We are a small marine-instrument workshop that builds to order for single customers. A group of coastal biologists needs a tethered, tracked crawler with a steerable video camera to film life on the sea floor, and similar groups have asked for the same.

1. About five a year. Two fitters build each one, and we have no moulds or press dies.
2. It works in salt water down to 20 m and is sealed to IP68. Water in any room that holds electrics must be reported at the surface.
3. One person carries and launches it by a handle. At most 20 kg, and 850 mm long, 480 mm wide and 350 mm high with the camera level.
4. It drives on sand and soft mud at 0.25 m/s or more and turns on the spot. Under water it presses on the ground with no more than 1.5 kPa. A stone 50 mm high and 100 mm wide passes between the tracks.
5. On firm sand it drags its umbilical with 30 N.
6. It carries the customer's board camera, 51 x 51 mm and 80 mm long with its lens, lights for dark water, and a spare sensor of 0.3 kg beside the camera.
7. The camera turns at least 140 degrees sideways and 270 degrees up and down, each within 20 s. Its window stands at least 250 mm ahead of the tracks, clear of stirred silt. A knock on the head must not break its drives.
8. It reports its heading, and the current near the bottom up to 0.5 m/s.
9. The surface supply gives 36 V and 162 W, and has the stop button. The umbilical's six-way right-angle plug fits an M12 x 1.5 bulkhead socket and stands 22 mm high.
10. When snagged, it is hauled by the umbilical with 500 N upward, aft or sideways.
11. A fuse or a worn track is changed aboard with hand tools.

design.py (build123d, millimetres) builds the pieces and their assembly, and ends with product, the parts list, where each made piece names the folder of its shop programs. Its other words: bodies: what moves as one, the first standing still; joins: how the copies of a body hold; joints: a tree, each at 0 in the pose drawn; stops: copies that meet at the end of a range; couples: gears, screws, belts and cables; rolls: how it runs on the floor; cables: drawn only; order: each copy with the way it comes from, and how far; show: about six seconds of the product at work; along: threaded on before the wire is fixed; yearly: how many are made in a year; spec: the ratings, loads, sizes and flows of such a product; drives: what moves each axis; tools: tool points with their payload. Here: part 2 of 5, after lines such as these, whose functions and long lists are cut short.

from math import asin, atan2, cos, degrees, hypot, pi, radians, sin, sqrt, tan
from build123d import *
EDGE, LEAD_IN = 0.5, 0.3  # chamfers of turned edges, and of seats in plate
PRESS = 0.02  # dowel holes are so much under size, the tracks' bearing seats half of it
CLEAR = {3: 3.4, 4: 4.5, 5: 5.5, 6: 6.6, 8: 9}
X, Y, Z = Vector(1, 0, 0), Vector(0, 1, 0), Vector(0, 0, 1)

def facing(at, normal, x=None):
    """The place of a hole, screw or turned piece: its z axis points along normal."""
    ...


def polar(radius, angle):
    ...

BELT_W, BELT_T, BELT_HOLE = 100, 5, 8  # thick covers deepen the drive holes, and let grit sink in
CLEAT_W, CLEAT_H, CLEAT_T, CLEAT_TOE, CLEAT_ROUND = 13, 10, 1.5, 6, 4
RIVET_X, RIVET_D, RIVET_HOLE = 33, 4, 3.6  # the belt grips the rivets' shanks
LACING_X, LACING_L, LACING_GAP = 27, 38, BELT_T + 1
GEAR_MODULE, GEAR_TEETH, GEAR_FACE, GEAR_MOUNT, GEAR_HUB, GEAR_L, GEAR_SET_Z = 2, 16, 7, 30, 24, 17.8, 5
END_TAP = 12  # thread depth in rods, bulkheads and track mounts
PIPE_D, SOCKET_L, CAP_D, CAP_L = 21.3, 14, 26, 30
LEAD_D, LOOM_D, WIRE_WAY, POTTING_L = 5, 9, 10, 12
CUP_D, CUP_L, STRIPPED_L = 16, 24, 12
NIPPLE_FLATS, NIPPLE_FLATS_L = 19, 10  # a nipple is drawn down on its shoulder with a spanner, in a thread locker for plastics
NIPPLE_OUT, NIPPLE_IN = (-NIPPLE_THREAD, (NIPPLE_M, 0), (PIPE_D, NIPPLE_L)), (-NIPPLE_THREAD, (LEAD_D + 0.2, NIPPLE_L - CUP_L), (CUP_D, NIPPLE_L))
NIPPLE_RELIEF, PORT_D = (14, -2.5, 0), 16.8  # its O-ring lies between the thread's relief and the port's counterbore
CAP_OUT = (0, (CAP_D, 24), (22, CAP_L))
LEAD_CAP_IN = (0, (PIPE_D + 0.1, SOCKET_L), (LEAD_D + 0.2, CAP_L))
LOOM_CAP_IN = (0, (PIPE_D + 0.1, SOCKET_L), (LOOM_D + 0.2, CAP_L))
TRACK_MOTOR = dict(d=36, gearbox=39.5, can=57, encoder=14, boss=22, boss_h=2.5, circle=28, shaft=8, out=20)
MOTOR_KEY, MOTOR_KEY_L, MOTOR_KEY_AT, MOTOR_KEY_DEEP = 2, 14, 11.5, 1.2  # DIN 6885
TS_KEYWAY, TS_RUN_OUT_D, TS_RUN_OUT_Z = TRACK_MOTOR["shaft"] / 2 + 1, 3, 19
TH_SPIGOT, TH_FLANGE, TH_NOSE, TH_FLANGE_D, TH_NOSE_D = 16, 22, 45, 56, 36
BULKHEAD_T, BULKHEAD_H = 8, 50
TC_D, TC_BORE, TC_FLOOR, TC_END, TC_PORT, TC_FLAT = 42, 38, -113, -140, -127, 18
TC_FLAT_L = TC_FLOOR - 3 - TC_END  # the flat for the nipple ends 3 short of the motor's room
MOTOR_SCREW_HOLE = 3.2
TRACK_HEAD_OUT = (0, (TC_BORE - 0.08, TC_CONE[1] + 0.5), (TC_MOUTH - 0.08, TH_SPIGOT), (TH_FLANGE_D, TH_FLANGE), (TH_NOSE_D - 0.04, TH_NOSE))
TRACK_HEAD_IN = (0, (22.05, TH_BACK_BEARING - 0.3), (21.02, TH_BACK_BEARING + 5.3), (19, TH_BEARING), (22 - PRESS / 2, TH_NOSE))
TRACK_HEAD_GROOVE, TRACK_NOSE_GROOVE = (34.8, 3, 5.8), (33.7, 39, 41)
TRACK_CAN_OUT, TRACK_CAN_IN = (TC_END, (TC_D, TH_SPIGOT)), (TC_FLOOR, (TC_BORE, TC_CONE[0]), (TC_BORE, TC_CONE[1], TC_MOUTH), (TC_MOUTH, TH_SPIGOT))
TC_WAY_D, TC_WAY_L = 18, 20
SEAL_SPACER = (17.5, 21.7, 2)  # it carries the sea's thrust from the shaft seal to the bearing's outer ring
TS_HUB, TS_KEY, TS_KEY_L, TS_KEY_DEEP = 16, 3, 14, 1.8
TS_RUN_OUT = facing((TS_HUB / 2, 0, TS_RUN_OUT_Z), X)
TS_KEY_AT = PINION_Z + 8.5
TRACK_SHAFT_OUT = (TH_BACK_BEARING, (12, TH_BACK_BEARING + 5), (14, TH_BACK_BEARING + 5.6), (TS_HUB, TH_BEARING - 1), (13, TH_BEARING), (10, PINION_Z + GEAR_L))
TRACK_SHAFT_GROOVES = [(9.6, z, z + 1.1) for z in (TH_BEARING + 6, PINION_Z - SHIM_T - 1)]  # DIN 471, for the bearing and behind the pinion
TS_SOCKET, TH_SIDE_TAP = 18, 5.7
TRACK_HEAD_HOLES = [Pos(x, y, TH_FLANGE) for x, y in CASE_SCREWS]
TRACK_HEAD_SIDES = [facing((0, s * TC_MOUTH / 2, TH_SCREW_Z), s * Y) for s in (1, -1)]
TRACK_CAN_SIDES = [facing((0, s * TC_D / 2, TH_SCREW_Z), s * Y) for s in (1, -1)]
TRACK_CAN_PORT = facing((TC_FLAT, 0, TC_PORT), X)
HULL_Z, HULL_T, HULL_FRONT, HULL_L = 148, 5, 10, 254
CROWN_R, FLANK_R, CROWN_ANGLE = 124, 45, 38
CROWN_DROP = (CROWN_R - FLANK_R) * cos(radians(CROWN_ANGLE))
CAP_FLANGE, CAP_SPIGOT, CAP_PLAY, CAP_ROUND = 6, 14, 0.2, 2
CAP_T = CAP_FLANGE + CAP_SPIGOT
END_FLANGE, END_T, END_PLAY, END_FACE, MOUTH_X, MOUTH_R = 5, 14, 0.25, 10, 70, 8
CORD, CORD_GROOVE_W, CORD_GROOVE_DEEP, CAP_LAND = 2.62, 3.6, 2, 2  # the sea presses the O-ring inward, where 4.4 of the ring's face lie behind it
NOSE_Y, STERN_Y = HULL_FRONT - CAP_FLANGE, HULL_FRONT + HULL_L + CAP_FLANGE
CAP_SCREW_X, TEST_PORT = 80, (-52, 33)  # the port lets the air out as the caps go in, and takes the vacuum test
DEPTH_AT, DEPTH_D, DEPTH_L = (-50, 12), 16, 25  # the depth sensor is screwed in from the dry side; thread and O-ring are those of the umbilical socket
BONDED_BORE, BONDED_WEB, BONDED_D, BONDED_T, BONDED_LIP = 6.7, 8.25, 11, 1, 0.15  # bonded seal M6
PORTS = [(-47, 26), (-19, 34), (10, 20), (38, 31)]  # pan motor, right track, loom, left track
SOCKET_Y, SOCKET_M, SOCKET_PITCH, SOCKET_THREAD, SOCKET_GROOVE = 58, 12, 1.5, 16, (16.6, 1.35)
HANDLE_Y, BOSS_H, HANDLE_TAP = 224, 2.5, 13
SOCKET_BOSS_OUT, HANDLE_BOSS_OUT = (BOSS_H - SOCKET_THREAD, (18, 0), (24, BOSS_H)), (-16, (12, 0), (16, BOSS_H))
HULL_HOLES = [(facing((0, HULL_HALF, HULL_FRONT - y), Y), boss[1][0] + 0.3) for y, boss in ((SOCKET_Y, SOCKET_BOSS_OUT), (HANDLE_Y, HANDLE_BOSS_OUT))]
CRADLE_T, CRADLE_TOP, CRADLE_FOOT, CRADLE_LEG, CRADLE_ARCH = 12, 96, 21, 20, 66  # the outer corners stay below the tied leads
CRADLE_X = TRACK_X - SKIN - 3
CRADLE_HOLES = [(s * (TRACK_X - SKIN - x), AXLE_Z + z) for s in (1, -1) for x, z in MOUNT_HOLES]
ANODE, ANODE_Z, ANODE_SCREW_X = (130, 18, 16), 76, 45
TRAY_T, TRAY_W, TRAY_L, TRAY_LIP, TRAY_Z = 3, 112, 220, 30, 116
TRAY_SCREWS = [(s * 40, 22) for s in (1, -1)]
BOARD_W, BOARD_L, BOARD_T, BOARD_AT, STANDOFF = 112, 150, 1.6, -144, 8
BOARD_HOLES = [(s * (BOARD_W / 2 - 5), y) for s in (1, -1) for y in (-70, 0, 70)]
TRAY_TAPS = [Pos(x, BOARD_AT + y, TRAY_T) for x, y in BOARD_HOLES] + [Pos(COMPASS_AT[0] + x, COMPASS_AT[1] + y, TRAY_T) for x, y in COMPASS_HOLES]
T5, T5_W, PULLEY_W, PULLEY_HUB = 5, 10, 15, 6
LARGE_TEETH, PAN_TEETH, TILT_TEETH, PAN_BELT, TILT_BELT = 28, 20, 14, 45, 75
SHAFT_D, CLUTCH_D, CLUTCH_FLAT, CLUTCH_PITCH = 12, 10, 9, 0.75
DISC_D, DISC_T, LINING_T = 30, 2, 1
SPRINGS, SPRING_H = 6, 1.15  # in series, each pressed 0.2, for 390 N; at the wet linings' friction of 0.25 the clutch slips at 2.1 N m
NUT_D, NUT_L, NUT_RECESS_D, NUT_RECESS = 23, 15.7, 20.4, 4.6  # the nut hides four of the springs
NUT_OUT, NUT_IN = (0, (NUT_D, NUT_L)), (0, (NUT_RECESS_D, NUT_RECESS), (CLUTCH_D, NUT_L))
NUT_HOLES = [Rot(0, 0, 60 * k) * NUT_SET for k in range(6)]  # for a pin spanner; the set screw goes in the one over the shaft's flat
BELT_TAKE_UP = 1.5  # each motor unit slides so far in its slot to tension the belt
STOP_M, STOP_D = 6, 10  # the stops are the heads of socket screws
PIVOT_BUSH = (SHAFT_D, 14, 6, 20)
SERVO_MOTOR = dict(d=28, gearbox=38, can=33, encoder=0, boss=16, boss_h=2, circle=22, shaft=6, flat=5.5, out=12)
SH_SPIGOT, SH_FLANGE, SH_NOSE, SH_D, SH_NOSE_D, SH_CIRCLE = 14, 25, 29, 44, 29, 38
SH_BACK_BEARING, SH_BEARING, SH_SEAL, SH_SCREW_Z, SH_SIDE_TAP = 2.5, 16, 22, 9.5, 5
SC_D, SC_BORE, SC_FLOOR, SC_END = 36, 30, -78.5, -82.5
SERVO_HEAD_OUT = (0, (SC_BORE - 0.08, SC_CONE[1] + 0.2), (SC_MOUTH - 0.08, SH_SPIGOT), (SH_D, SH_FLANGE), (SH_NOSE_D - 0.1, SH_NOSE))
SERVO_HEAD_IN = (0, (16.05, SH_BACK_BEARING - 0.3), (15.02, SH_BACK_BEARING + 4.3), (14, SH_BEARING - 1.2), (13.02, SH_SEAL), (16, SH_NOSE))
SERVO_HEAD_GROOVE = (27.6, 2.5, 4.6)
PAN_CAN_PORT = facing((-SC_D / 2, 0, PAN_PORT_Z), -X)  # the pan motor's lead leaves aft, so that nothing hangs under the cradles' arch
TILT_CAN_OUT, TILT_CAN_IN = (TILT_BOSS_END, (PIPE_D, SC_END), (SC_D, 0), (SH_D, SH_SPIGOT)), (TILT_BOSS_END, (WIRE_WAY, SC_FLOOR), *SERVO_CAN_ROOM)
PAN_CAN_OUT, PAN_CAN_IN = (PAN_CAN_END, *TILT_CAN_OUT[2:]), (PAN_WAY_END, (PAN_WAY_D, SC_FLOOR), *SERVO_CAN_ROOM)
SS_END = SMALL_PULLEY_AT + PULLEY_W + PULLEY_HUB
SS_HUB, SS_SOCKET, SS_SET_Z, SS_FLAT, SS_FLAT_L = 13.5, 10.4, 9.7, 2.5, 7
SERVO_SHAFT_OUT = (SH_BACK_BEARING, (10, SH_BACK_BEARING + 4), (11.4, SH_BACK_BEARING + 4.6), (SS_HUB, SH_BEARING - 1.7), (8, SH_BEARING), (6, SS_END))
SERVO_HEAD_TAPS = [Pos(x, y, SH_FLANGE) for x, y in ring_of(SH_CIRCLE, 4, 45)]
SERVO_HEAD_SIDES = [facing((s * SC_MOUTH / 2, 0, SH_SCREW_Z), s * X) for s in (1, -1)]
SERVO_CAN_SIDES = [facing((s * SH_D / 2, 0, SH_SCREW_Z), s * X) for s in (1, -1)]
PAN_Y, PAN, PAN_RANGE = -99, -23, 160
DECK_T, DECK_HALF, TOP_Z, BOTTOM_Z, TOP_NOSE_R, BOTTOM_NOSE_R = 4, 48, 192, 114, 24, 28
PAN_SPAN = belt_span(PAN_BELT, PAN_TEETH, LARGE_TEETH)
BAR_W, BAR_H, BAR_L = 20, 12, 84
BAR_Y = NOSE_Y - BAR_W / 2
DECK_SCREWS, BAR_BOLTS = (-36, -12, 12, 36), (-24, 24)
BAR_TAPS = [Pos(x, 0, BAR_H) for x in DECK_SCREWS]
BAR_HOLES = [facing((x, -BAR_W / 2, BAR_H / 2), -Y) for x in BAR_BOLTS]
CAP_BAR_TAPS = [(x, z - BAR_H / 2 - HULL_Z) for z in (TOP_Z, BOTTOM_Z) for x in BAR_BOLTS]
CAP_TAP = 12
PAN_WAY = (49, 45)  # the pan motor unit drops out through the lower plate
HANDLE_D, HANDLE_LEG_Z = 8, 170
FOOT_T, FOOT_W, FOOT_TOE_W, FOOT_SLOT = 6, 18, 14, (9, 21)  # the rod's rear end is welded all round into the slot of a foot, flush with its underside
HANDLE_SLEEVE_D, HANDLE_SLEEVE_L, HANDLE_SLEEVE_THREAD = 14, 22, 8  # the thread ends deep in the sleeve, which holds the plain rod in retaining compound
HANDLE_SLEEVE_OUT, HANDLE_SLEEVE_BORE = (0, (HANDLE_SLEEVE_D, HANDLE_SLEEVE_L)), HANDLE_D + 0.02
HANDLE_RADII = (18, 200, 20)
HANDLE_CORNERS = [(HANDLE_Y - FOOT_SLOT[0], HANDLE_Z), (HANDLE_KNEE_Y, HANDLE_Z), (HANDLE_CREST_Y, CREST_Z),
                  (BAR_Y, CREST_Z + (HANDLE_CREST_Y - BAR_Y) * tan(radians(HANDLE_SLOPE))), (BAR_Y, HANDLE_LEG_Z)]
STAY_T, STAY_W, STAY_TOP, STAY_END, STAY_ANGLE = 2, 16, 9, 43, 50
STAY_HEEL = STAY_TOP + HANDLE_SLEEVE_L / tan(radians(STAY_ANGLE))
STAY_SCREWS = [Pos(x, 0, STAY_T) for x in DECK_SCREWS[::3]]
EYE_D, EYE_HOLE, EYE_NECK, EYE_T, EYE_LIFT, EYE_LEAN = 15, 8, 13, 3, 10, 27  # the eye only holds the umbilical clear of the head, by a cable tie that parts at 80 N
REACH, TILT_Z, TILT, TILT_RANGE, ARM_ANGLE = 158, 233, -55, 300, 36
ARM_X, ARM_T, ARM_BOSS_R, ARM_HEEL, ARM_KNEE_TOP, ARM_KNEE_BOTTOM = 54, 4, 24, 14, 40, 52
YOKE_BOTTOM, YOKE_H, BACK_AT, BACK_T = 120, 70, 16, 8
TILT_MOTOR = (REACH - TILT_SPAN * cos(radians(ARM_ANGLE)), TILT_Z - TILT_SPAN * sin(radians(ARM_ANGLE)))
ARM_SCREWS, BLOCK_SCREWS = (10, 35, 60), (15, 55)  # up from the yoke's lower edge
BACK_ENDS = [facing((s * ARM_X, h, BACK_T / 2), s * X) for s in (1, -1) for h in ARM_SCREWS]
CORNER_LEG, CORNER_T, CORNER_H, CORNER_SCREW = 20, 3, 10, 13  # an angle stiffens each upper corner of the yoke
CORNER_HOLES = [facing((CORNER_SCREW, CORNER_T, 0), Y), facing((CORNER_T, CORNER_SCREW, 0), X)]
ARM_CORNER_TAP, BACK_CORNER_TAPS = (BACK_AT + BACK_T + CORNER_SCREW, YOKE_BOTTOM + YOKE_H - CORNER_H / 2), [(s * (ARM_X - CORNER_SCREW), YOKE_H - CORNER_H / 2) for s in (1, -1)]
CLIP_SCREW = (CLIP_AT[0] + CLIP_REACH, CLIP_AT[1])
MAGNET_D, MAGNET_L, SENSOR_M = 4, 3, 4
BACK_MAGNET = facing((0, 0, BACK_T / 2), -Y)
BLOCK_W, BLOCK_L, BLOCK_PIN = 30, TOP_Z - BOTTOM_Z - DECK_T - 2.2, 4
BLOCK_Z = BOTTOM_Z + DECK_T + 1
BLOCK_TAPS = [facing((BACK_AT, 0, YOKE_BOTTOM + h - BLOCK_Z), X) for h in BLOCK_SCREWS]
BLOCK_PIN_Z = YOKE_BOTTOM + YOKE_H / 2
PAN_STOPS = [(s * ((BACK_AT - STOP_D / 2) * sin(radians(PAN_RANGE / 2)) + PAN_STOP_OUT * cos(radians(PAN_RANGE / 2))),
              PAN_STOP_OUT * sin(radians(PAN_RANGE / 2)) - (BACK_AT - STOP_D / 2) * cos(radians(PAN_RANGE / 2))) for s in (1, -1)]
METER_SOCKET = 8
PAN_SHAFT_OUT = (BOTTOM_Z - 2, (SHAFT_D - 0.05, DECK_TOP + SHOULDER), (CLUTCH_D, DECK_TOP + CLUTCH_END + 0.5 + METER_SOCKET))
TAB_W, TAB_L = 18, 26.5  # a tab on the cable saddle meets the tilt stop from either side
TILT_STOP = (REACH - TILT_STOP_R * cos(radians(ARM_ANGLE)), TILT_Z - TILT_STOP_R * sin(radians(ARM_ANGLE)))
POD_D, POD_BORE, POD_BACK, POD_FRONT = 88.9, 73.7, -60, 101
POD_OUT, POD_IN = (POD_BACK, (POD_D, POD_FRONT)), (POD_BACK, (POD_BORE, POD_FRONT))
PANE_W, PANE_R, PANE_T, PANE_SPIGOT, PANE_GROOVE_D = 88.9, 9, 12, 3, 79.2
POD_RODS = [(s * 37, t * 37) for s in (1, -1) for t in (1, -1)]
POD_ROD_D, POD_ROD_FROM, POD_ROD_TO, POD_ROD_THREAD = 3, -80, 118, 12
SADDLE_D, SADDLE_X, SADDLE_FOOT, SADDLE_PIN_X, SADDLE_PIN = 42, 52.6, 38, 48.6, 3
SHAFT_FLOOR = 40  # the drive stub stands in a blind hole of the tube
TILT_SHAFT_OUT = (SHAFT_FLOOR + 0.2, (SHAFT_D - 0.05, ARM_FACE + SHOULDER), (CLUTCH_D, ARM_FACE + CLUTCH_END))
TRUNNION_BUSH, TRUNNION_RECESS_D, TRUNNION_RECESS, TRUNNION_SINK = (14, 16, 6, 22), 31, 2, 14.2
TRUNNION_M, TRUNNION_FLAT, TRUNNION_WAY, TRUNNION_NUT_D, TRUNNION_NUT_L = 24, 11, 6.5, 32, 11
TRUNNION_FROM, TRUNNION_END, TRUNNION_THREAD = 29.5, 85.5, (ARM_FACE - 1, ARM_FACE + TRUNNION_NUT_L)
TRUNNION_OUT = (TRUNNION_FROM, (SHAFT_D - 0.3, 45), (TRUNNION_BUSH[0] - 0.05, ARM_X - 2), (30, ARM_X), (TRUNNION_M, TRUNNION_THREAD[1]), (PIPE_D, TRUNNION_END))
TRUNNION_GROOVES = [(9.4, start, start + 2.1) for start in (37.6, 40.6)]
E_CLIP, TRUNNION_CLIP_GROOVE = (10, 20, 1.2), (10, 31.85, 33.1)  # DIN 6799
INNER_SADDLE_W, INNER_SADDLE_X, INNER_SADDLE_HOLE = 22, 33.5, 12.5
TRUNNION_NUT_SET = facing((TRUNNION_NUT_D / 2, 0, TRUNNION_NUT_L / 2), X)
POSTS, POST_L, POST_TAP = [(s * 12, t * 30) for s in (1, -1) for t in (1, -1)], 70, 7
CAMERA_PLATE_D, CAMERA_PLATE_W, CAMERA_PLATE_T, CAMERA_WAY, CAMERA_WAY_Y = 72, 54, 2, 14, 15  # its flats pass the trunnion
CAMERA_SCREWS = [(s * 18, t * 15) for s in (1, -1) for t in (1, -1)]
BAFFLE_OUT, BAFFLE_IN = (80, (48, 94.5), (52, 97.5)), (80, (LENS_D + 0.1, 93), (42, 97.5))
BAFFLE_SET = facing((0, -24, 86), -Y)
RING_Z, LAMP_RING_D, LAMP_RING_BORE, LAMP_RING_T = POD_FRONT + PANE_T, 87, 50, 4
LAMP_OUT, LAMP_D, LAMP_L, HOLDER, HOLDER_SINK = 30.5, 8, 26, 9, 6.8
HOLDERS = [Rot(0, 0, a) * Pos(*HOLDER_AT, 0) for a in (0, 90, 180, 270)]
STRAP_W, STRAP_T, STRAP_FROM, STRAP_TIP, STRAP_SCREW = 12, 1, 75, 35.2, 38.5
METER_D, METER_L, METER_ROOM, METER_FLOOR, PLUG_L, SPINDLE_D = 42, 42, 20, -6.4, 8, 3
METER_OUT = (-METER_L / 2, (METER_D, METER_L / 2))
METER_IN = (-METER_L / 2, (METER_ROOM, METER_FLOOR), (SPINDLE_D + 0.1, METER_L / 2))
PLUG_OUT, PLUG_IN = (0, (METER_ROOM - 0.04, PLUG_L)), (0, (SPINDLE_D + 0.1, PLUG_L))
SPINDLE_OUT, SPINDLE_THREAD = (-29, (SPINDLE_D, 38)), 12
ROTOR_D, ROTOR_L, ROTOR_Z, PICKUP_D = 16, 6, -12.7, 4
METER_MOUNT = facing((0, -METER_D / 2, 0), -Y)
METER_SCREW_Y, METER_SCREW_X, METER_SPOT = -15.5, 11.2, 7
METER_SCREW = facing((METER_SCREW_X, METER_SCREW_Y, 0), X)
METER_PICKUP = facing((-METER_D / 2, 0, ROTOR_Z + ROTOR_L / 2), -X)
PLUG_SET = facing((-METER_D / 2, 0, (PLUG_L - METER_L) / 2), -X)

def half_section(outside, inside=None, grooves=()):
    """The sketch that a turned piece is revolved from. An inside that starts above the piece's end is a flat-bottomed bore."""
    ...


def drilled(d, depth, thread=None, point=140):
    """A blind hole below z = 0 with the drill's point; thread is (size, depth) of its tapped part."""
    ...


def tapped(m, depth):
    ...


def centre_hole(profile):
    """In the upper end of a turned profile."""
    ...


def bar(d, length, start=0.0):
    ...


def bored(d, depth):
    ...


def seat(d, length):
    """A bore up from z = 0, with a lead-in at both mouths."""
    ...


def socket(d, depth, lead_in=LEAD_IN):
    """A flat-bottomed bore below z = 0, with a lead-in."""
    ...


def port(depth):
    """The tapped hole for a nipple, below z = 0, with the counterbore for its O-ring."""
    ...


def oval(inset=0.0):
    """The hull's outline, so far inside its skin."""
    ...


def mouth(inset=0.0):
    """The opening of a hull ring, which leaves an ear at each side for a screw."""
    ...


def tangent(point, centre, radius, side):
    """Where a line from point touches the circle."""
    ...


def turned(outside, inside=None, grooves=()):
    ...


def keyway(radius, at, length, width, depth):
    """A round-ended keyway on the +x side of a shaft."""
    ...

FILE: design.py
# ======== Sealed motor units

def motor_head(outside, inside, grooves, motor, holes, hole_d, flange, sides, side_tap):
    with BuildPart() as head:
        revolve(half_section(outside, inside, grooves), Axis.Z)
        with PolarLocations(motor["circle"] / 2, 4, 45):
            Hole(MOTOR_SCREW_HOLE / 2)
        with Locations(*holes):
            add(bored(hole_d, flange), mode=Mode.SUBTRACT)
        with Locations(*sides):
            add(tapped(3, side_tap), mode=Mode.SUBTRACT)
    return head.part


def make_track_motor_head():
    """Two flats keep its flange as low as the bulkhead, clear of the rollers."""
    with BuildPart() as head:
        add(motor_head(TRACK_HEAD_OUT, TRACK_HEAD_IN, [TRACK_HEAD_GROOVE, TRACK_NOSE_GROOVE], TRACK_MOTOR, TRACK_HEAD_HOLES, CLEAR[3], TH_FLANGE - TH_SPIGOT, TRACK_HEAD_SIDES, TH_SIDE_TAP))
        Box(2 * TH_FLANGE_D, BULKHEAD_H, 3 * TH_NOSE, mode=Mode.INTERSECT)
    return head.part


def make_servo_head():
    return motor_head(SERVO_HEAD_OUT, SERVO_HEAD_IN, [SERVO_HEAD_GROOVE], SERVO_MOTOR, SERVO_HEAD_TAPS, 3, SH_FLANGE - SH_SPIGOT, SERVO_HEAD_SIDES, SH_SIDE_TAP)


def make_track_motor_can():
    with BuildPart() as can:
        revolve(half_section(TRACK_CAN_OUT, TRACK_CAN_IN), Axis.Z)
        with Locations((0, 0, TC_FLOOR)):
            add(drilled(TC_WAY_D, TC_WAY_L), mode=Mode.SUBTRACT)
        with Locations((TC_FLAT, 0, TC_END)):
            Box(TC_D, TC_D, TC_FLAT_L, align=(Align.MIN, Align.CENTER, Align.MIN), mode=Mode.SUBTRACT)
        with Locations(TRACK_CAN_PORT):
            add(port(TC_FLAT - 3), mode=Mode.SUBTRACT)
        with Locations(*TRACK_CAN_SIDES):
            add(bored(CLEAR[3], 4), mode=Mode.SUBTRACT)
    return can.part


def make_seal_spacer():
    return washer(*SEAL_SPACER)


def servo_can(outside, inside):
    with BuildPart() as can:
        revolve(half_section(outside, inside), Axis.Z)
        with Locations(*SERVO_CAN_SIDES):
            add(bored(CLEAR[3], 9), mode=Mode.SUBTRACT)
    return can.part


def make_pan_motor_can():
    with BuildPart() as can:
        add(servo_can(PAN_CAN_OUT, PAN_CAN_IN))
        with Locations(PAN_CAN_PORT):
            add(bored(WIRE_WAY, SC_D / 2), mode=Mode.SUBTRACT)
    return can.part


def make_tilt_motor_can():
    return servo_can(TILT_CAN_OUT, TILT_CAN_IN)


def make_track_motor_shaft():
    with BuildPart() as shaft:
        revolve(half_section(TRACK_SHAFT_OUT, grooves=TRACK_SHAFT_GROOVES), Axis.Z)
        add(centre_hole(TRACK_SHAFT_OUT), mode=Mode.SUBTRACT)
        with Locations(facing((0, 0, TRACK_SHAFT_OUT[0]), -Z)):
            add(drilled(TRACK_MOTOR["shaft"], TS_SOCKET), mode=Mode.SUBTRACT)
            add(socket(TRACK_MOTOR["shaft"], 1), mode=Mode.SUBTRACT)
        with Locations(TS_RUN_OUT):
            add(bored(TS_RUN_OUT_D, TS_HUB / 2), mode=Mode.SUBTRACT)
        Box(TS_KEYWAY, MOTOR_KEY, TS_RUN_OUT_Z, align=(Align.MIN, Align.CENTER, Align.MIN), mode=Mode.SUBTRACT)
        add(keyway(5, TS_KEY_AT, TS_KEY_L, TS_KEY, TS_KEY_DEEP), mode=Mode.SUBTRACT)
    return shaft.part


def flat_on(x, start, end):
    """What is milled off a shaft for a flat at x."""
    with BuildPart() as flat:
        with Locations((x, 0, start)):
            Box(5, 20, end - start, align=(Align.MIN, Align.CENTER, Align.MIN))
    return flat.part


def make_servo_shaft():
    with BuildPart() as shaft:
        revolve(half_section(SERVO_SHAFT_OUT), Axis.Z)
        add(centre_hole(SERVO_SHAFT_OUT), mode=Mode.SUBTRACT)
        with Locations(facing((0, 0, SERVO_SHAFT_OUT[0]), -Z)):
            add(drilled(SERVO_MOTOR["shaft"], SS_SOCKET), mode=Mode.SUBTRACT)
        with Locations(facing((SS_HUB / 2, 0, SS_SET_Z), X)):
            add(bored(3, SS_HUB / 2), mode=Mode.SUBTRACT)
        add(flat_on(SS_FLAT, SS_END - SS_FLAT_L, SS_END), mode=Mode.SUBTRACT)
    return shaft.part


def make_nipple():
    with BuildPart() as nipple:
        revolve(half_section(NIPPLE_OUT, NIPPLE_IN, [NIPPLE_RELIEF]), Axis.Z)
        with PolarLocations(0, 2):
            add(flat_on(NIPPLE_FLATS / 2, 0, NIPPLE_FLATS_L), mode=Mode.SUBTRACT)
    return nipple.part


def make_lead_cap():
    return turned(CAP_OUT, LEAD_CAP_IN)


def make_loom_cap():
    return turned(CAP_OUT, LOOM_CAP_IN)


# ======== Hull

def make_hull_tube():
    """Rolled from plate and welded along the keel; z runs from the stern to the nose."""
    with BuildPart() as tube:
        with BuildSketch(Plane.XY.offset(-END_FLANGE)):
            add(oval())
            add(oval(HULL_T), mode=Mode.SUBTRACT)
        extrude(amount=2 * END_FLANGE - HULL_L)
        for place, d in HULL_HOLES:
            with Locations(place):
                add(bored(d, 2 * HULL_T), mode=Mode.SUBTRACT)
    return tube.part


def make_socket_boss():
    with BuildPart() as boss:
        revolve(half_section(SOCKET_BOSS_OUT), Axis.Z)
        Hole(SOCKET_M / 2)
    return boss.part


def make_handle_boss():
    with BuildPart() as boss:
        revolve(half_section(HANDLE_BOSS_OUT), Axis.Z)
        with Locations((0, 0, BOSS_H)):
            add(tapped(5, HANDLE_TAP), mode=Mode.SUBTRACT)
    return boss.part


def hull_cap():
    """The outer face lies on z = 0, the spigot above it."""
    with BuildPart() as cap:
        extrude(oval(), CAP_FLANGE)
        fillet(cap.edges().group_by(Axis.Z)[0], CAP_ROUND)
        with BuildSketch(Plane.XY.offset(CAP_FLANGE)):
            add(oval(CAP_LAND))
            add(oval(CAP_LAND + CORD_GROOVE_W), mode=Mode.SUBTRACT)
        extrude(amount=-CORD_GROOVE_DEEP, mode=Mode.SUBTRACT)
        extrude(mouth(CAP_PLAY), CAP_T)
        chamfer(cap.faces().sort_by(Axis.Z)[-1].edges(), 1)
        with Locations((CAP_SCREW_X, 0), (-CAP_SCREW_X, 0)):
            Hole(CLEAR[6] / 2)
    return cap.part


def make_front_cap():
    with BuildPart() as cap:
        add(hull_cap())
        with Locations(*[facing((x, y, 0), -Z) for x, y in CAP_BAR_TAPS]):
            add(tapped(5, CAP_TAP), mode=Mode.SUBTRACT)
        with Locations(*[(x, TRAY_Z + h - HULL_Z, CAP_T) for x, h in TRAY_SCREWS]):
            add(tapped(4, CAP_TAP), mode=Mode.SUBTRACT)
        with Locations(DEPTH_AT):
            Hole(SOCKET_M / 2)
        with Locations(TEST_PORT):
            Hole(6 / 2)
    return cap.part


def make_rear_cap():
    with BuildPart() as cap:
        add(hull_cap())
        with Locations(*[facing((x, y, 0), -Z) for x, y in PORTS]):
            add(port(CAP_T), mode=Mode.SUBTRACT)
    return cap.part


def make_hull_ring():
    """The seal face lies on z = 0; the spigot above the flange goes into the tube."""
    with BuildPart() as ring:
        extrude(oval(), END_FLANGE)
        extrude(oval(HULL_T + END_PLAY), END_T)
        extrude(mouth(), END_T, mode=Mode.SUBTRACT)
        chamfer(ring.faces().sort_by(Axis.Z)[0].inner_wires()[0].edges(), LEAD_IN)
        with Locations((CAP_SCREW_X, 0), (-CAP_SCREW_X, 0)):
            Hole(6 / 2)
    return ring.part


def make_cradle():
    with BuildPart() as cradle:
        with BuildSketch() as flat:
            with Locations((0, CRADLE_FOOT)):
                Rectangle(2 * CRADLE_X, CRADLE_TOP - CRADLE_FOOT, align=(Align.CENTER, Align.MIN))
            with Locations((0, CRADLE_ARCH)):
                RectangleRounded(2 * (CRADLE_X - CRADLE_LEG), 2 * CRADLE_ARCH, 25, align=(Align.CENTER, Align.MAX), mode=Mode.SUBTRACT)
            fillet(flat.vertices().group_by(Axis.Y)[0], 2)
            with Locations((0, HULL_Z + CROWN_DROP)):
                Circle(CROWN_R, mode=Mode.SUBTRACT)
        extrude(amount=CRADLE_T)
        with Locations(*[(s * ANODE_SCREW_X, ANODE_Z) for s in (1, -1)]):
            Hole(5 / 2)
        with Locations(*CRADLE_HOLES):
            Hole(CLEAR[6] / 2)
    return cradle.part


def make_handle():
    """Rod, threaded at the nose."""
    with BuildPart() as handle:
        with BuildLine(Plane.YZ) as path:
            FilletPolyline(*HANDLE_CORNERS, radius=HANDLE_RADII)
        with BuildSketch(Plane((0, *HANDLE_CORNERS[0]), X, -Y)):
            Circle(HANDLE_D / 2)
        sweep(path=path.wire())
    return handle.part


def make_handle_foot():
    toe = (FOOT_TOE_W / 2, -FOOT_SLOT[1])
    x, y = tangent(toe, (0, 0), FOOT_W / 2, 1)
    with BuildPart() as foot:
        with BuildSketch():
            with BuildLine():
                Polyline((x, y), toe, (-toe[0], toe[1]), (-x, y))
                ThreePointArc((-x, y), (0, FOOT_W / 2), (x, y))
            make_face()
            with Locations((0, -FOOT_SLOT[0])):
                Rectangle(HANDLE_D + 0.2, FOOT_SLOT[1], align=(Align.CENTER, Align.MAX), mode=Mode.SUBTRACT)
        extrude(amount=FOOT_T)
        Hole(CLEAR[5] / 2)
    return foot.part


def make_handle_stay():
    """Its feet lie on z = 0, its top on the sleeve."""
    half = [(STAY_END, STAY_T / 2), (STAY_HEEL, STAY_T / 2), (STAY_TOP, HANDLE_SLEEVE_L + STAY_T / 2)]
    with BuildPart() as stay:
        with BuildLine(Plane.XZ) as path:
            FilletPolyline(*half, *[(-x, z) for x, z in half[::-1]], radius=1.5 * STAY_T)
        with BuildSketch(Plane((STAY_END, 0, STAY_T / 2), Y, X)):
            Rectangle(STAY_W, STAY_T)
        sweep(path=path.wire())
        Hole(HANDLE_D / 2 + 0.1)
        with Locations(*STAY_SCREWS):
            Hole(CLEAR[4] / 2)
    return stay.part


def make_handle_sleeve():
    with BuildPart() as sleeve:
        revolve(half_section(HANDLE_SLEEVE_OUT), Axis.Z)
        Hole(HANDLE_D / 2)
        with Locations((0, 0, HANDLE_SLEEVE_L)):
            add(socket(HANDLE_SLEEVE_BORE, HANDLE_SLEEVE_L - HANDLE_SLEEVE_THREAD), mode=Mode.SUBTRACT)
    return sleeve.part


def make_tether_eye():
    with BuildPart() as eye:
        with BuildSketch():
            with Locations((0, EYE_LIFT)):
                Circle(EYE_D / 2)
                Rectangle(EYE_NECK, EYE_LIFT, align=(Align.CENTER, Align.MAX))
                Circle(EYE_HOLE / 2, mode=Mode.SUBTRACT)
            Circle(HANDLE_D / 2, mode=Mode.SUBTRACT)
        extrude(amount=EYE_T)
    return eye.part


def bent_angle(long, short, t):
    """The section of a strip bent square on a radius of its thickness; the outer corner lies at the origin."""
    with BuildSketch() as section:
        Rectangle(long, t, align=Align.MIN)
        Rectangle(t, short, align=Align.MIN)
        fillet(section.vertices().sort_by_distance((t, t, 0))[0], t)
        fillet(section.vertices().sort_by_distance((0, 0, 0))[0], 2 * t)
    return section.sketch


def make_tray():
    with BuildPart() as tray:
        with BuildSketch(Plane((0, 0, 0), -Y, -X)):
            add(bent_angle(TRAY_L, TRAY_LIP, TRAY_T))
        extrude(amount=TRAY_W / 2, both=True)
        with Locations(*[facing((x, 0, h), Y) for x, h in TRAY_SCREWS]):
            add(bored(CLEAR[4], TRAY_T), mode=Mode.SUBTRACT)
        with Locations(*TRAY_TAPS):
            add(bored(3, TRAY_T), mode=Mode.SUBTRACT)
    return tray.part


def make_control_board():
    with BuildPart() as board:
        with BuildSketch():
            Rectangle(BOARD_W, BOARD_L)
            with Locations(*BOARD_HOLES):
                Circle(3.2 / 2, mode=Mode.SUBTRACT)
        extrude(amount=BOARD_T)
    return board.part

# ======== Nose bracket, yoke and clutches

def deck(nose_r):
    """A bracket plate, drawn about the pan axis."""
    back = NOSE_Y - PAN_Y
    x, y = tangent((DECK_HALF, back), (0, 0), nose_r, -1)
    with BuildPart() as plate:
        with BuildSketch():
            with BuildLine():
                Polyline((x, y), (DECK_HALF, back), (-DECK_HALF, back), (-x, y))
                ThreePointArc((-x, y), (0, -nose_r), (x, y))
            make_face()
        extrude(amount=DECK_T)
        add(seat(PIVOT_BUSH[1], DECK_T), mode=Mode.SUBTRACT)
        with Locations(*[(x, BAR_Y - PAN_Y) for x in DECK_SCREWS]):
            Hole(CLEAR[4] / 2)
    return plate.part


def motor_slot():
    """What is cut from a plate for a pan or tilt motor unit; the belt runs along x."""
    with BuildPart() as cut:
        with BuildSketch():
            SlotCenterToCenter(BELT_TAKE_UP, SH_NOSE_D + 0.2)
            with PolarLocations(SH_CIRCLE / 2, 4, 45):
                Circle((3 + BELT_TAKE_UP) / 2)
        extrude(amount=DECK_T)
    return cut.part


def make_top_plate():
    with BuildPart() as plate:
        add(deck(TOP_NOSE_R))
        with Locations((0, PAN_SPAN)):
            add(motor_slot(), rotation=(0, 0, 90), mode=Mode.SUBTRACT)
        with Locations((0, BAR_Y - PAN_Y)):
            Hole(CLEAR[HANDLE_D] / 2)
    return plate.part


def make_bottom_plate():
    with BuildPart() as plate:
        add(deck(BOTTOM_NOSE_R))
        with BuildSketch():
            with Locations((0, PAN_SPAN)):
                SlotOverall(*PAN_WAY, rotation=90)
        extrude(amount=DECK_T, mode=Mode.SUBTRACT)
        with Locations(*PAN_STOPS):
            Hole(STOP_M / 2 + 0.05)
        with Locations((0, -BACK_AT - BACK_T / 2)):
            Hole(SENSOR_M / 2)
    return plate.part


def make_bracket_bar():
    with BuildPart() as block:
        with BuildSketch():
            Rectangle(BAR_L, BAR_W)
        extrude(amount=BAR_H)
        with Locations(*BAR_TAPS):
            Hole(4 / 2)
        with Locations(*BAR_HOLES):
            Hole(CLEAR[5] / 2)
        Hole(CLEAR[HANDLE_D] / 2)
    return block.part


def make_pan_shaft():
    with BuildPart() as shaft:
        revolve(half_section(PAN_SHAFT_OUT), Axis.Z)
        add(centre_hole(PAN_SHAFT_OUT), mode=Mode.SUBTRACT)
        add(flat_on(CLUTCH_FLAT - CLUTCH_D / 2, PAN_SHAFT_OUT[1][1], PAN_SHAFT_OUT[2][1]), mode=Mode.SUBTRACT)
        with Locations(facing((0, 0, BLOCK_PIN_Z), Y)):
            Hole(BLOCK_PIN / 2)
    return shaft.part


def pan_block_outline():
    with BuildSketch() as outline:
        Circle(BLOCK_W / 2)
        Rectangle(BACK_AT, BLOCK_W, align=(Align.MIN, Align.CENTER))
    return outline.sketch


def make_pan_block():
    with BuildPart() as block:
        extrude(pan_block_outline(), BLOCK_L)
        add(seat(SHAFT_D, BLOCK_L), mode=Mode.SUBTRACT)
        with Locations(*BLOCK_TAPS):
            add(bored(5, BACK_AT), mode=Mode.SUBTRACT)
        with Locations(facing((0, 0, BLOCK_PIN_Z - BLOCK_Z), Y)):
            Hole((BLOCK_PIN - PRESS) / 2)
    return block.part


def make_yoke_back():
    with BuildPart() as back:
        with BuildSketch():
            Rectangle(2 * ARM_X, YOKE_H, align=(Align.CENTER, Align.MIN))
        extrude(amount=BACK_T)
        with Locations(*[(0, h) for h in BLOCK_SCREWS]):
            Hole(CLEAR[5] / 2)
        with Locations(*BACK_CORNER_TAPS):
            Hole(3 / 2)
        with Locations(*BACK_ENDS):
            add(tapped(4, END_TAP - 2), mode=Mode.SUBTRACT)
        with Locations(BACK_MAGNET):
            add(drilled(MAGNET_D + 0.1, MAGNET_L, point=118), mode=Mode.SUBTRACT)
    return back.part


def make_yoke_corner():
    with BuildPart() as corner:
        with BuildSketch():
            Rectangle(CORNER_LEG, CORNER_T, align=Align.MIN)
            Rectangle(CORNER_T, CORNER_LEG, align=Align.MIN)
        extrude(amount=CORNER_H / 2, both=True)
        with Locations(*CORNER_HOLES):
            add(bored(CLEAR[3], CORNER_T), mode=Mode.SUBTRACT)
    return corner.part


def yoke_arm():
    pivot, top = (REACH, TILT_Z), YOKE_BOTTOM + YOKE_H
    upper, lower = tangent((ARM_KNEE_TOP, top), pivot, ARM_BOSS_R, -1), tangent((ARM_KNEE_BOTTOM, YOKE_BOTTOM), pivot, ARM_BOSS_R, 1)
    with BuildPart() as arm:
        with BuildSketch() as flat:
            with BuildLine():
                Polyline(upper, (ARM_KNEE_TOP, top), (ARM_HEEL, top), (ARM_HEEL, YOKE_BOTTOM), (ARM_KNEE_BOTTOM, YOKE_BOTTOM), lower)
                ThreePointArc(lower, (REACH + ARM_BOSS_R, TILT_Z), upper)
            make_face()
            fillet(flat.vertices().filter_by_position(Axis.X, ARM_KNEE_TOP - 1, ARM_KNEE_BOTTOM + 1), 20)
            fillet(flat.vertices().group_by(Axis.X)[0], 2)
        extrude(amount=ARM_T)
        with Locations(ARM_CORNER_TAP):
            Hole(3 / 2)
        with Locations(*[(BACK_AT + BACK_T / 2, YOKE_BOTTOM + h) for h in ARM_SCREWS]):
            Hole(CLEAR[4] / 2)
    return arm.part


def make_drive_arm():
    with BuildPart() as arm:
        add(yoke_arm())
        with Locations((REACH, TILT_Z)):
            add(seat(PIVOT_BUSH[1], ARM_T), mode=Mode.SUBTRACT)
        with Locations(TILT_MOTOR):
            add(motor_slot(), rotation=(0, 0, ARM_ANGLE), mode=Mode.SUBTRACT)
    return arm.part


def d_hole(d, flat):
    """A hole with 0.1 of play all round a shaft that has a flat at x."""
    with BuildSketch() as hole:
        Circle(d / 2 + 0.1)
        with Locations((flat + 0.1, 0)):
            Rectangle(d, d, align=(Align.MIN, Align.CENTER), mode=Mode.SUBTRACT)
    return hole.sketch


def make_cable_arm():
    with BuildPart() as arm:
        add(yoke_arm())
        with BuildSketch():
            with Locations((REACH, TILT_Z)):
                add(d_hole(TRUNNION_M, TRUNNION_FLAT), rotation=90)
        extrude(amount=ARM_T, mode=Mode.SUBTRACT)
        with Locations(TILT_MOTOR):
            Hole(CAP_D / 2 + 1)  # the potted cap passes
        with Locations(TILT_STOP):
            Hole(STOP_M / 2 + 0.05)
        with Locations(CLIP_SCREW):
            Hole(4 / 2)
    return arm.part


def make_clutch_plate():
    with BuildPart() as plate:
        with BuildSketch():
            Circle(DISC_D / 2)
            add(d_hole(CLUTCH_D, CLUTCH_FLAT - CLUTCH_D / 2), mode=Mode.SUBTRACT)
        extrude(amount=DISC_T)
    return plate.part


def make_friction_washer():
    return washer(CLUTCH_D + 0.4, DISC_D, LINING_T)


def make_clutch_nut():
    with BuildPart() as nut:
        revolve(half_section(NUT_OUT, NUT_IN), Axis.Z)
        with Locations(*NUT_HOLES):
            add(bored(4, NUT_D / 2), mode=Mode.SUBTRACT)
    return nut.part


# ======== Camera pod

def make_tilt_shaft():
    with BuildPart() as shaft:
        revolve(half_section(TILT_SHAFT_OUT), Axis.Z)
        add(centre_hole(TILT_SHAFT_OUT), mode=Mode.SUBTRACT)
        add(flat_on(CLUTCH_FLAT - CLUTCH_D / 2, TILT_SHAFT_OUT[1][1], TILT_SHAFT_OUT[2][1]), mode=Mode.SUBTRACT)
        with Locations(facing((0, 0, SADDLE_PIN_X), Y)):
            Hole((SADDLE_PIN - PRESS) / 2)
    return shaft.part


def make_trunnion():
    with BuildPart() as trunnion:
        revolve(half_section(TRUNNION_OUT, (TRUNNION_FROM, (TRUNNION_WAY, TRUNNION_END)), [*TRUNNION_GROOVES, TRUNNION_CLIP_GROOVE]), Axis.Z)
        with Locations((0, 0, TRUNNION_END)):
            add(drilled(WIRE_WAY, POTTING_L), mode=Mode.SUBTRACT)
        add(flat_on(TRUNNION_FLAT, ARM_X, TRUNNION_THREAD[1]), mode=Mode.SUBTRACT)
    return trunnion.part


def make_trunnion_nut():
    with BuildPart() as nut:
        revolve(half_section((0, (TRUNNION_NUT_D, TRUNNION_NUT_L)), (0, (TRUNNION_M, TRUNNION_NUT_L))), Axis.Z)
        with Locations(TRUNNION_NUT_SET):
            add(bored(4, TRUNNION_NUT_D / 2), mode=Mode.SUBTRACT)
    return nut.part


def make_pod_tube():
    """The trunnion's O-rings enter at +x, from outside, through a countersink."""
    with BuildPart() as tube:
        revolve(half_section(POD_OUT, POD_IN), Axis.Z)
        with Locations(facing((POD_D / 2, 0, 0), X)):
            CounterSinkHole(SHAFT_D / 2, TRUNNION_SINK / 2, POD_D / 2, 90)
        with Locations(facing((-POD_D / 2, 0, 0), -X)):
            add(bored(SHAFT_D, POD_D / 2 - SHAFT_FLOOR), mode=Mode.SUBTRACT)
    return tube.part


def saddle_outline(tab):
    with BuildSketch() as outline:
        Circle(SADDLE_D / 2)
        if tab:
            Rectangle(TAB_L, TAB_W, align=(Align.MIN, Align.CENTER))
            fillet(outline.vertices().filter_by_position(Axis.X, 0, SADDLE_D / 2 - 1), 3.2)
            fillet(outline.vertices().group_by(Axis.X)[-1], 1)
    return outline.sketch


def saddle(tab):
    """It is cemented to the tube on a mandrel, which lines up its bore with the tube's hole."""
    with BuildPart() as piece:
        with BuildSketch(Plane.XY.offset(SADDLE_FOOT)):
            add(saddle_outline(tab))
        extrude(amount=SADDLE_X - SADDLE_FOOT)
        with Locations(facing((0, 0, 0), X)):
            Cylinder(POD_D / 2, 2 * SADDLE_D, mode=Mode.SUBTRACT)
    return piece.part


def make_pod_saddle():
    with BuildPart() as piece:
        add(saddle(tab=False))
        with Locations((0, 0, SADDLE_X)):
            add(socket(SHAFT_D, SADDLE_X - SADDLE_FOOT), mode=Mode.SUBTRACT)
        with Locations(facing((0, 0, SADDLE_PIN_X), Y)):
            Hole(SADDLE_PIN / 2)
    return piece.part


def make_cable_saddle():
    with BuildPart() as piece:
        add(saddle(tab=True))
        with Locations((0, 0, SADDLE_X)):
            add(bored(TRUNNION_RECESS_D, TRUNNION_RECESS), mode=Mode.SUBTRACT)
        with Locations((0, 0, SADDLE_X - TRUNNION_RECESS)):
            add(socket(TRUNNION_BUSH[1], SADDLE_X - SADDLE_FOOT), mode=Mode.SUBTRACT)
    return piece.part


def make_inner_saddle():
    """It is cemented into the tube, on the mandrel of the cable saddle."""
    with BuildPart() as piece:
        with BuildSketch(Plane.YZ):
            Circle(POD_BORE / 2)
            with Locations((0, INNER_SADDLE_X)):
                Rectangle(INNER_SADDLE_W, POD_BORE, align=(Align.CENTER, Align.MIN), mode=Mode.INTERSECT)
        extrude(amount=INNER_SADDLE_W / 2, both=True)
        with Locations((0, 0, POD_BORE / 2)):
            Hole(INNER_SADDLE_HOLE / 2)
    return piece.part


def make_pod_window():
    """The outer face lies on z = 0."""
    with BuildPart() as pane:
        with BuildSketch():
            RectangleRounded(PANE_W, PANE_W, PANE_R)
        extrude(amount=PANE_T)
        with BuildSketch(Plane.XY.offset(PANE_T)):
            Circle(POD_BORE / 2 - 0.15)
        extrude(amount=PANE_SPIGOT)
        chamfer(pane.edges().group_by(Axis.Z)[-1], EDGE)
        with BuildSketch(Plane.XY.offset(PANE_T)):
            Circle((PANE_GROOVE_D + CORD_GROOVE_W) / 2)
            Circle((PANE_GROOVE_D - CORD_GROOVE_W) / 2, mode=Mode.SUBTRACT)
        extrude(amount=-CORD_GROOVE_DEEP, mode=Mode.SUBTRACT)
        with Locations(*POD_RODS):
            Hole(CLEAR[3] / 2)
    return pane.part


def make_pod_back():
    with BuildPart() as pane:
        add(make_pod_window())
        with Locations(*[(x, y, PANE_T + PANE_SPIGOT) for x, y in POSTS]):
            add(tapped(3, POST_TAP), mode=Mode.SUBTRACT)
    return pane.part


def make_pod_rod():
    return bar(POD_ROD_D, POD_ROD_TO - POD_ROD_FROM, POD_ROD_FROM)


def make_camera_plate():
    with BuildPart() as plate:
        with BuildSketch():
            Circle(CAMERA_PLATE_D / 2)
            Rectangle(CAMERA_PLATE_W, 2 * CAMERA_PLATE_D, mode=Mode.INTERSECT)
            with Locations((0, CAMERA_WAY_Y)):
                Circle(CAMERA_WAY / 2, mode=Mode.SUBTRACT)
        extrude(amount=CAMERA_PLATE_T)
        with Locations(*POSTS, *CAMERA_SCREWS):
            Hole(CLEAR[3] / 2)
    return plate.part


def make_lens_baffle():
    with BuildPart() as baffle:
        revolve(half_section(BAFFLE_OUT, BAFFLE_IN), Axis.Z)
        with Locations(BAFFLE_SET):
            add(bored(3, 9), mode=Mode.SUBTRACT)
    return baffle.part


def make_lamp_ring():
    with BuildPart() as ring:
        add(washer(LAMP_RING_BORE, LAMP_RING_D, LAMP_RING_T))
        with Locations((STRAP_SCREW, 0), (-STRAP_SCREW, 0)):
            Hole(3 / 2)
        with Locations(*[place * Rot(180, 0, 0) for place in HOLDERS]):
            CounterSinkHole(CLEAR[3] / 2, HOLDER_SINK / 2, LAMP_RING_T, 90)
    return ring.part


STRAP_LEG = RING_Z + LAMP_RING_T + STRAP_T - STRAP_FROM
STRAP_OUT = POD_D / 2 + STRAP_T


def make_lamp_strap():
    with BuildPart() as strap:
        with BuildSketch(Plane((0, 0, 0), -Y, -X)):
            add(bent_angle(STRAP_LEG, STRAP_OUT - STRAP_TIP, STRAP_T))
        extrude(amount=STRAP_W / 2, both=True)
        with Locations(facing((0, 0, STRAP_OUT - STRAP_SCREW), Y)):
            add(bored(CLEAR[3], STRAP_T), mode=Mode.SUBTRACT)
    return strap.part


# ======== Current meter

def make_meter_body():
    with BuildPart() as body:
        revolve(half_section(METER_OUT, METER_IN), Axis.Z)
        with Locations(METER_MOUNT):
            add(bored(CLUTCH_D + 0.1, METER_SOCKET), mode=Mode.SUBTRACT)
        with Locations(METER_SCREW):
            add(bored(3, METER_SCREW_X), mode=Mode.SUBTRACT)
            add(bar(METER_SPOT, 10), mode=Mode.SUBTRACT)
        with Locations(METER_PICKUP):
            add(bored(PICKUP_D, METER_D / 2 - 5), mode=Mode.SUBTRACT)
        with Locations(PLUG_SET):
            add(bored(3, METER_D / 2 - 5), mode=Mode.SUBTRACT)
    return body.part


def make_meter_plug():
    return turned(PLUG_OUT, PLUG_IN)


def make_meter_spindle():
    return turned(SPINDLE_OUT)


# ======== Bought parts

def washer(bore, outside, thick):
    with BuildPart() as disc:
        with BuildSketch():
            Circle(outside / 2)
            Circle(bore / 2, mode=Mode.SUBTRACT)
        extrude(amount=thick)
    return disc.part


def hexagon(across, height, start=0.0):
    with BuildPart() as prism:
        with BuildSketch(Plane.XY.offset(start)):
            RegularPolygon(across / 2, 6, major_radius=False)
        extrude(amount=height)
    return prism.part


def button_screw(m, length):
    """ISO 7380"""
    head, high, key = {3: (5.7, 1.65, 2), 4: (7.6, 2.2, 2.5), 5: (9.5, 2.75, 3), 6: (10.5, 3.3, 4)}[m]
    with BuildPart() as screw:
        with BuildSketch(Plane.XZ):
            with BuildLine():
                Polyline((0.62 * key, high), (0, high), (0, -length), (0.38 * m, -length), (m / 2, 0.12 * m - length), (m / 2, 0), (head / 2, 0), (head / 2, 0.15 * high))
                RadiusArc((head / 2, 0.15 * high), (0.62 * key, high), -head / 2)
            make_face()
        revolve(axis=Axis.Z)
        add(hexagon(key, high, 0.4 * high), mode=Mode.SUBTRACT)
    return screw.part


def cap_screw(m, length):
    """ISO 4762"""
    head, key = {3: (5.5, 2.5), 5: (8.5, 4), 6: (10, 5)}[m]
    with BuildPart() as screw:
        revolve(half_section((-length, (m, 0), (head, m))), Axis.Z)
        add(hexagon(key, m, 0.45 * m), mode=Mode.SUBTRACT)
    return screw.part


def sealing_screw(length):
    """M3, with a groove for an O-ring under the head; the head's rim bears on the metal."""
    with BuildPart() as screw:
        with BuildSketch(Plane.XZ):
            Polygon((0, -length), (1.2, -length), (1.5, 0.3 - length), (1.5, 0.6), (2.45, 0.6), (2.45, 0), (2.75, 0), (2.75, 2.7), (2.45, 3), (0, 3), align=None)
        revolve(axis=Axis.Z)
        add(hexagon(2.5, 3, 1.5), mode=Mode.SUBTRACT)
    return screw.part


def make_bonded_seal_lip():
    r, web = BONDED_BORE / 2, BONDED_WEB / 2 - 0.01
    side = [(r, 0.3 * BONDED_T), (r + (web - r) / 4, -BONDED_LIP), ((r + web) / 2, -BONDED_LIP), (web, 0)]
    with BuildPart() as lip:
        with BuildSketch(Plane.XZ):
            Polygon(*side, *[(x, BONDED_T - z) for x, z in side[::-1]], align=None)
        revolve(axis=Axis.Z)
    return lip.part


def set_screw(m, length):
    """ISO 4026"""
    with BuildPart() as screw:
        revolve(half_section((-length, (m, 0))), Axis.Z)
        add(hexagon(m / 2, m, -m / 2), mode=Mode.SUBTRACT)
    return screw.part


def make_holder_screw():
    """ISO 10642 M3x8"""
    with BuildPart() as screw:
        with BuildSketch(Plane.XZ):
            Polygon((0, 0), (0, -8), (1.5, -8), (1.5, -1.86), (3.36, 0), align=None)
        revolve(axis=Axis.Z)
        add(hexagon(2, 2, -1.2), mode=Mode.SUBTRACT)
    return screw.part


def hexagon_bolt(length):
    """ISO 4017 M5"""
    with BuildPart() as bolt:
        add(hexagon(8, 3.5))
        add(bar(5, length, -length))
    return bolt.part


def nut(m, across, high):
    with BuildPart() as piece:
        add(hexagon(across, high))
        Hole(m / 2)
    return piece.part


def make_lock_nut():
    """ISO 7040 M6"""
    with BuildPart() as piece:
        add(hexagon(10, 5.2))
        add(bar(9, 7))
        Hole(6 / 2)
    return piece.part


def dowel(d, length):
    """ISO 2338"""
    return turned((0, (d, length)))


def key(width, length):
    """DIN 6885 A"""
    with BuildPart() as piece:
        with BuildSketch(Plane((0, 0, 0), Z, X)):
            SlotOverall(length, width)
        extrude(amount=width)
    return piece.part


def o_ring(bore, cord):
    with BuildPart() as ring:
        Torus((bore + cord) / 2, cord / 2)
    return ring.part


def make_hull_o_ring():
    with BuildPart() as ring:
        path = oval(CAP_LAND + CORD_GROOVE_W / 2).wire()
        with BuildSketch(Plane(path @ 0, z_dir=path % 0)):
            Circle(CORD / 2)
        sweep(path=path)
    return ring.part


def bush(bore, outside, length, flange):
    return turned((1 - length, (outside, 0), (flange, 1)), (1 - length, (bore + 0.02, 1)))


def lip_seal(shaft, outside, width=7):
    """Its open side, at +z, faces the water. The lip is short and thick, so that pressure doesn't fold it; it is drawn free, 0.4 into the shaft."""
    r, h = shaft / 2, (outside - shaft) / 2
    case = [(0.93, 0), (1, 0.1), (1, 0.9), (0.93, 1), (0.76, 1), (0.72, 0.95), (0.72, 0.28)]
    lip = [(0.3, 0.28), (0.3, 0.36), (0.36, 0.42), (0.36, 0.62), (0.23, 0.7), (-0.4 / width, 0.5), (0.08, 0.25), (0.1, 0)]
    with BuildPart() as seal:
        with BuildSketch(Plane.XZ):
            Polygon(*[(r + a * h, b * width) for a, b in case], *[(r + a * width, b * width) for a, b in lip], align=None)
        revolve(axis=Axis.Z)
    return seal.part


def make_circlip():
    """DIN 471 10 x 1"""
    with BuildPart() as clip:
        with BuildSketch():
            with Locations((0, 0.4)):
                Circle(6.2)
            Rectangle(8.4, 7, align=(Align.CENTER, Align.MAX))
            Circle(TRACK_SHAFT_GROOVES[0][0] / 2, mode=Mode.SUBTRACT)
            Rectangle(2.4, 10, align=(Align.CENTER, Align.MAX), mode=Mode.SUBTRACT)
            with Locations((2.7, -5.7), (-2.7, -5.7)):
                Circle(0.75, mode=Mode.SUBTRACT)
        extrude(amount=1)
    return clip.part


def make_e_clip():
    """DIN 6799; it opens toward +x, and holds by three lobes."""
    groove, outside, thick = E_CLIP
    with BuildPart() as clip:
        with BuildSketch():
            Circle(outside / 2)
            Circle(groove / 2, mode=Mode.SUBTRACT)
            Rectangle(outside, 0.84 * groove, align=(Align.MIN, Align.CENTER), mode=Mode.SUBTRACT)
            with Locations(polar(0.45 * groove, 120), polar(0.45 * groove, -120)):
                Circle(groove / 4, mode=Mode.SUBTRACT)
        extrude(amount=thick)
    return clip.part


def make_loom_potting():
    with BuildPart() as resin:
        add(washer(LEAD_D, CUP_D, CUP_L))
        add(bar(LOOM_D, CUP_L, STRIPPED_L), mode=Mode.SUBTRACT)
    return resin.part


def make_rivet():
    """As set: the flat head is drawn flush into the belt, and the hollow end is rolled over the cleat."""
    r = RIVET_D / 2
    with BuildPart() as rivet:
        with BuildSketch(Plane.XZ):
            Polygon((0, -BELT_T), (4.5, -BELT_T), (4.5, 0.5 - BELT_T), (r, 0.5 - BELT_T), (r, CLEAT_T), (3.1, CLEAT_T), (3.1, CLEAT_T + 0.5), (2.3, CLEAT_T + 1), (1.3, CLEAT_T + 0.6), (1.3, 0.5), (0, 0.5), align=None)
        revolve(axis=Axis.Z)
    return rivet.part


def make_belt_lacing():
    """Wire hooks, pressed flush into the two ends in turn, on one hinge pin along x."""
    wire, reach, hooks = 0.6, 10, 12
    with BuildPart() as hook:
        with BuildSketch(Plane.YZ):
            Circle(BELT_T / 2)
            Rectangle(reach, BELT_T, align=(Align.MIN, Align.CENTER))
            with Locations((BELT_T / 3, 0)):
                Rectangle(reach, BELT_T - 2 * wire, align=(Align.MIN, Align.CENTER), mode=Mode.SUBTRACT)
        extrude(amount=wire, both=True)
    with BuildPart() as lacing:
        Cylinder(0.75, LACING_L, rotation=(0, 90, 0))
        with Locations(*[Pos(LACING_L * ((k + 0.5) / hooks - 0.5), 0, 0) * Rot(0, 0, 180 * k) for k in range(hooks)]):
            add(hook.part)
    return lacing.part


def gear_motor(d, gearbox, can, encoder, boss, boss_h, circle, shaft, **_):
    end = -gearbox - can
    with BuildPart() as motor:
        revolve(half_section((end, (d - 0.3, -gearbox), (d, 0), (boss, boss_h))), Axis.Z)
        with PolarLocations(circle / 2, 4, 45):
            Cylinder(3 / 2, 14, mode=Mode.SUBTRACT)
        Cylinder(shaft / 2 + 0.05, 14, mode=Mode.SUBTRACT)
        if encoder:
            add(bar(0.9 * d, encoder, end - encoder))
            with Locations((0, 0, end - encoder - 1.5)):
                Box(5, 15, 5)  # keyed six-way plug
        else:
            add(bar(0.32 * d, 2, end - 2))
            with Locations((0.33 * d, 0, end - 2), (-0.33 * d, 0, end - 2)):
                Box(0.5, 2.5, 6)  # terminals
    return motor.part


def gear_motor_shaft(shaft, out, flat=None, **_):
    """With a flat, or else a keyway."""
    with BuildPart() as spindle:
        revolve(half_section((-7, (shaft, out))), Axis.Z)
        if flat:
            add(flat_on(flat - shaft / 2, out / 4, out), mode=Mode.SUBTRACT)
        else:
            add(keyway(shaft / 2, MOTOR_KEY_AT, MOTOR_KEY_L, MOTOR_KEY, MOTOR_KEY_DEEP), mode=Mode.SUBTRACT)
    return spindle.part


def mitre_gear(bore, key_w, key_out):
    """The hub's back lies on z = 0, the apex of the cones at GEAR_MOUNT."""
    m, r, root2 = GEAR_MODULE, GEAR_MODULE * GEAR_TEETH / 2, sqrt(2)
    cone = r * root2
    toe = 1 - GEAR_FACE / cone

    def on_cone(h, size=1.0):
        return size * (r + h / root2), GEAR_MOUNT - size * (r - h / root2)

    def half_gap(h):
        base = cone * cos(radians(20))
        roll = sqrt(max((cone + h) ** 2 / base**2 - 1, 0))
        return (cone + h) * ((pi * m / 4 + 0.12) / cone + roll - atan2(roll, 1) - tan(radians(20)) + radians(20))

    flank = [(h, half_gap(h)) for h in (-1.2 * m, -0.6 * m, 0, 0.6 * m, 1.3 * m)]
    with BuildPart() as gap:
        for size in (1.15, toe - 0.15):
            x, z = on_cone(0, size)
            with BuildSketch(Plane((x, 0, z), (1, 0, 1), (-1, 0, 1))):
                Polygon(*[(h * size, -t * size) for h, t in flank], *[(h * size, t * size) for h, t in flank[::-1]], align=None)
        loft(ruled=True)
    with BuildPart() as gear:
        with BuildSketch(Plane.XZ):
            heel = on_cone((GEAR_HUB / 2 - r) * root2)
            Polygon((bore / 2, 0), (GEAR_HUB / 2, 0), heel, on_cone(m), on_cone(m, toe), (GEAR_L - GEAR_MOUNT + 2 * r * toe, GEAR_L), (bore / 2, GEAR_L), align=None)
        revolve(axis=Axis.Z)
        with PolarLocations(0, GEAR_TEETH, 180 / GEAR_TEETH):
            add(gap.part, mode=Mode.SUBTRACT)
        Box(bore / 2 + key_out, key_w, 2 * GEAR_MOUNT, align=(Align.MIN, Align.CENTER, Align.CENTER), mode=Mode.SUBTRACT)
        with Locations(facing((0, GEAR_HUB / 2, GEAR_SET_Z), Y)):
            add(bored(4, GEAR_HUB / 2), mode=Mode.SUBTRACT)
    return gear.part


def pulley(teeth, bore, hub=0):
    tip = teeth * T5 / (2 * pi) - 0.42
    with BuildPart() as wheel:
        with BuildSketch():
            Circle(tip)
            with PolarLocations(tip, teeth):
                Polygon((0.3, 1.7), (-1.95, 0.9), (-1.95, -0.9), (0.3, -1.7), align=None, mode=Mode.SUBTRACT)
        extrude(amount=PULLEY_W)
        with Locations((0, 0, 0), (0, 0, PULLEY_W - 1.5)):
            add(bar(2 * round(tip + 2.3), 1.5))
        if hub:
            add(bar(hub, PULLEY_HUB, PULLEY_W))
            with Locations(facing((hub / 2, 0, PULLEY_W + PULLEY_HUB / 2), X)):
                add(bored(4, hub / 2), mode=Mode.SUBTRACT)
        Hole(bore / 2)
    return wheel.part


def timing_belt(teeth, small, span):
    """Round the large pulley at the origin and the small one at x = span."""
    r1, r2 = LARGE_TEETH * T5 / (2 * pi), small * T5 / (2 * pi)
    a = asin((r1 - r2) / span)
    run = span * cos(a)

    def point(s, h):
        side, s = (1, s) if s < teeth * T5 / 2 else (-1, teeth * T5 - s)
        wrap = r1 * (pi / 2 + a)
        t = pi - min(s, wrap) / r1 - max(s - wrap - run, 0) / r2
        along = min(max(s - wrap, 0) / run, 1)
        r = r1 + (r2 - r1) * along + h
        return span * along + r * cos(t), side * r * sin(t)

    tooth = [(-1.32, -0.42), (-0.89, -1.62), (0.89, -1.62), (1.32, -0.42)]
    with BuildPart() as belt:
        with BuildSketch():
            with BuildLine():
                top1, top2 = ((r1 + 0.58) * sin(a), (r1 + 0.58) * cos(a)), (span + (r2 + 0.58) * sin(a), (r2 + 0.58) * cos(a))
                Line(top1, top2)
                ThreePointArc(top2, (span + r2 + 0.58, 0), (top2[0], -top2[1]))
                Line((top2[0], -top2[1]), (top1[0], -top1[1]))
                ThreePointArc((top1[0], -top1[1]), (-r1 - 0.58, 0), top1)
            make_face()
            Polygon(*[point((k + 0.5) * T5 + u, h) for k in range(teeth) for u, h in tooth][::-1], align=None, mode=Mode.SUBTRACT)
        extrude(amount=T5_W / 2, both=True)
    return belt.part


def make_disc_spring():
    """DIN 2093 B20, as fitted."""
    with BuildPart() as disc:
        with BuildSketch(Plane.XZ):
            Polygon((10, 0), (10, 0.8), (5.1, SPRING_H), (5.1, SPRING_H - 0.8), align=None)
        revolve(axis=Axis.Z)
    return disc.part


def standoff(length):
    with BuildPart() as post:
        add(hexagon(5.5, length))
        add(bar(3, 6, -6))
        add(bar(3, 6, length - 6), mode=Mode.SUBTRACT)
    return post.part


def make_anode():
    with BuildPart() as anode:
        with BuildSketch():
            SlotOverall(*ANODE[:2])
        extrude(amount=ANODE[2])
        fillet(anode.edges().group_by(Axis.Z)[-1], 3)
        with Locations(*[(s * ANODE_SCREW_X, 0, ANODE[2]) for s in (1, -1)]):
            CounterBoreHole(CLEAR[5] / 2, 11 / 2, ANODE[2] - 6)
    return anode.part
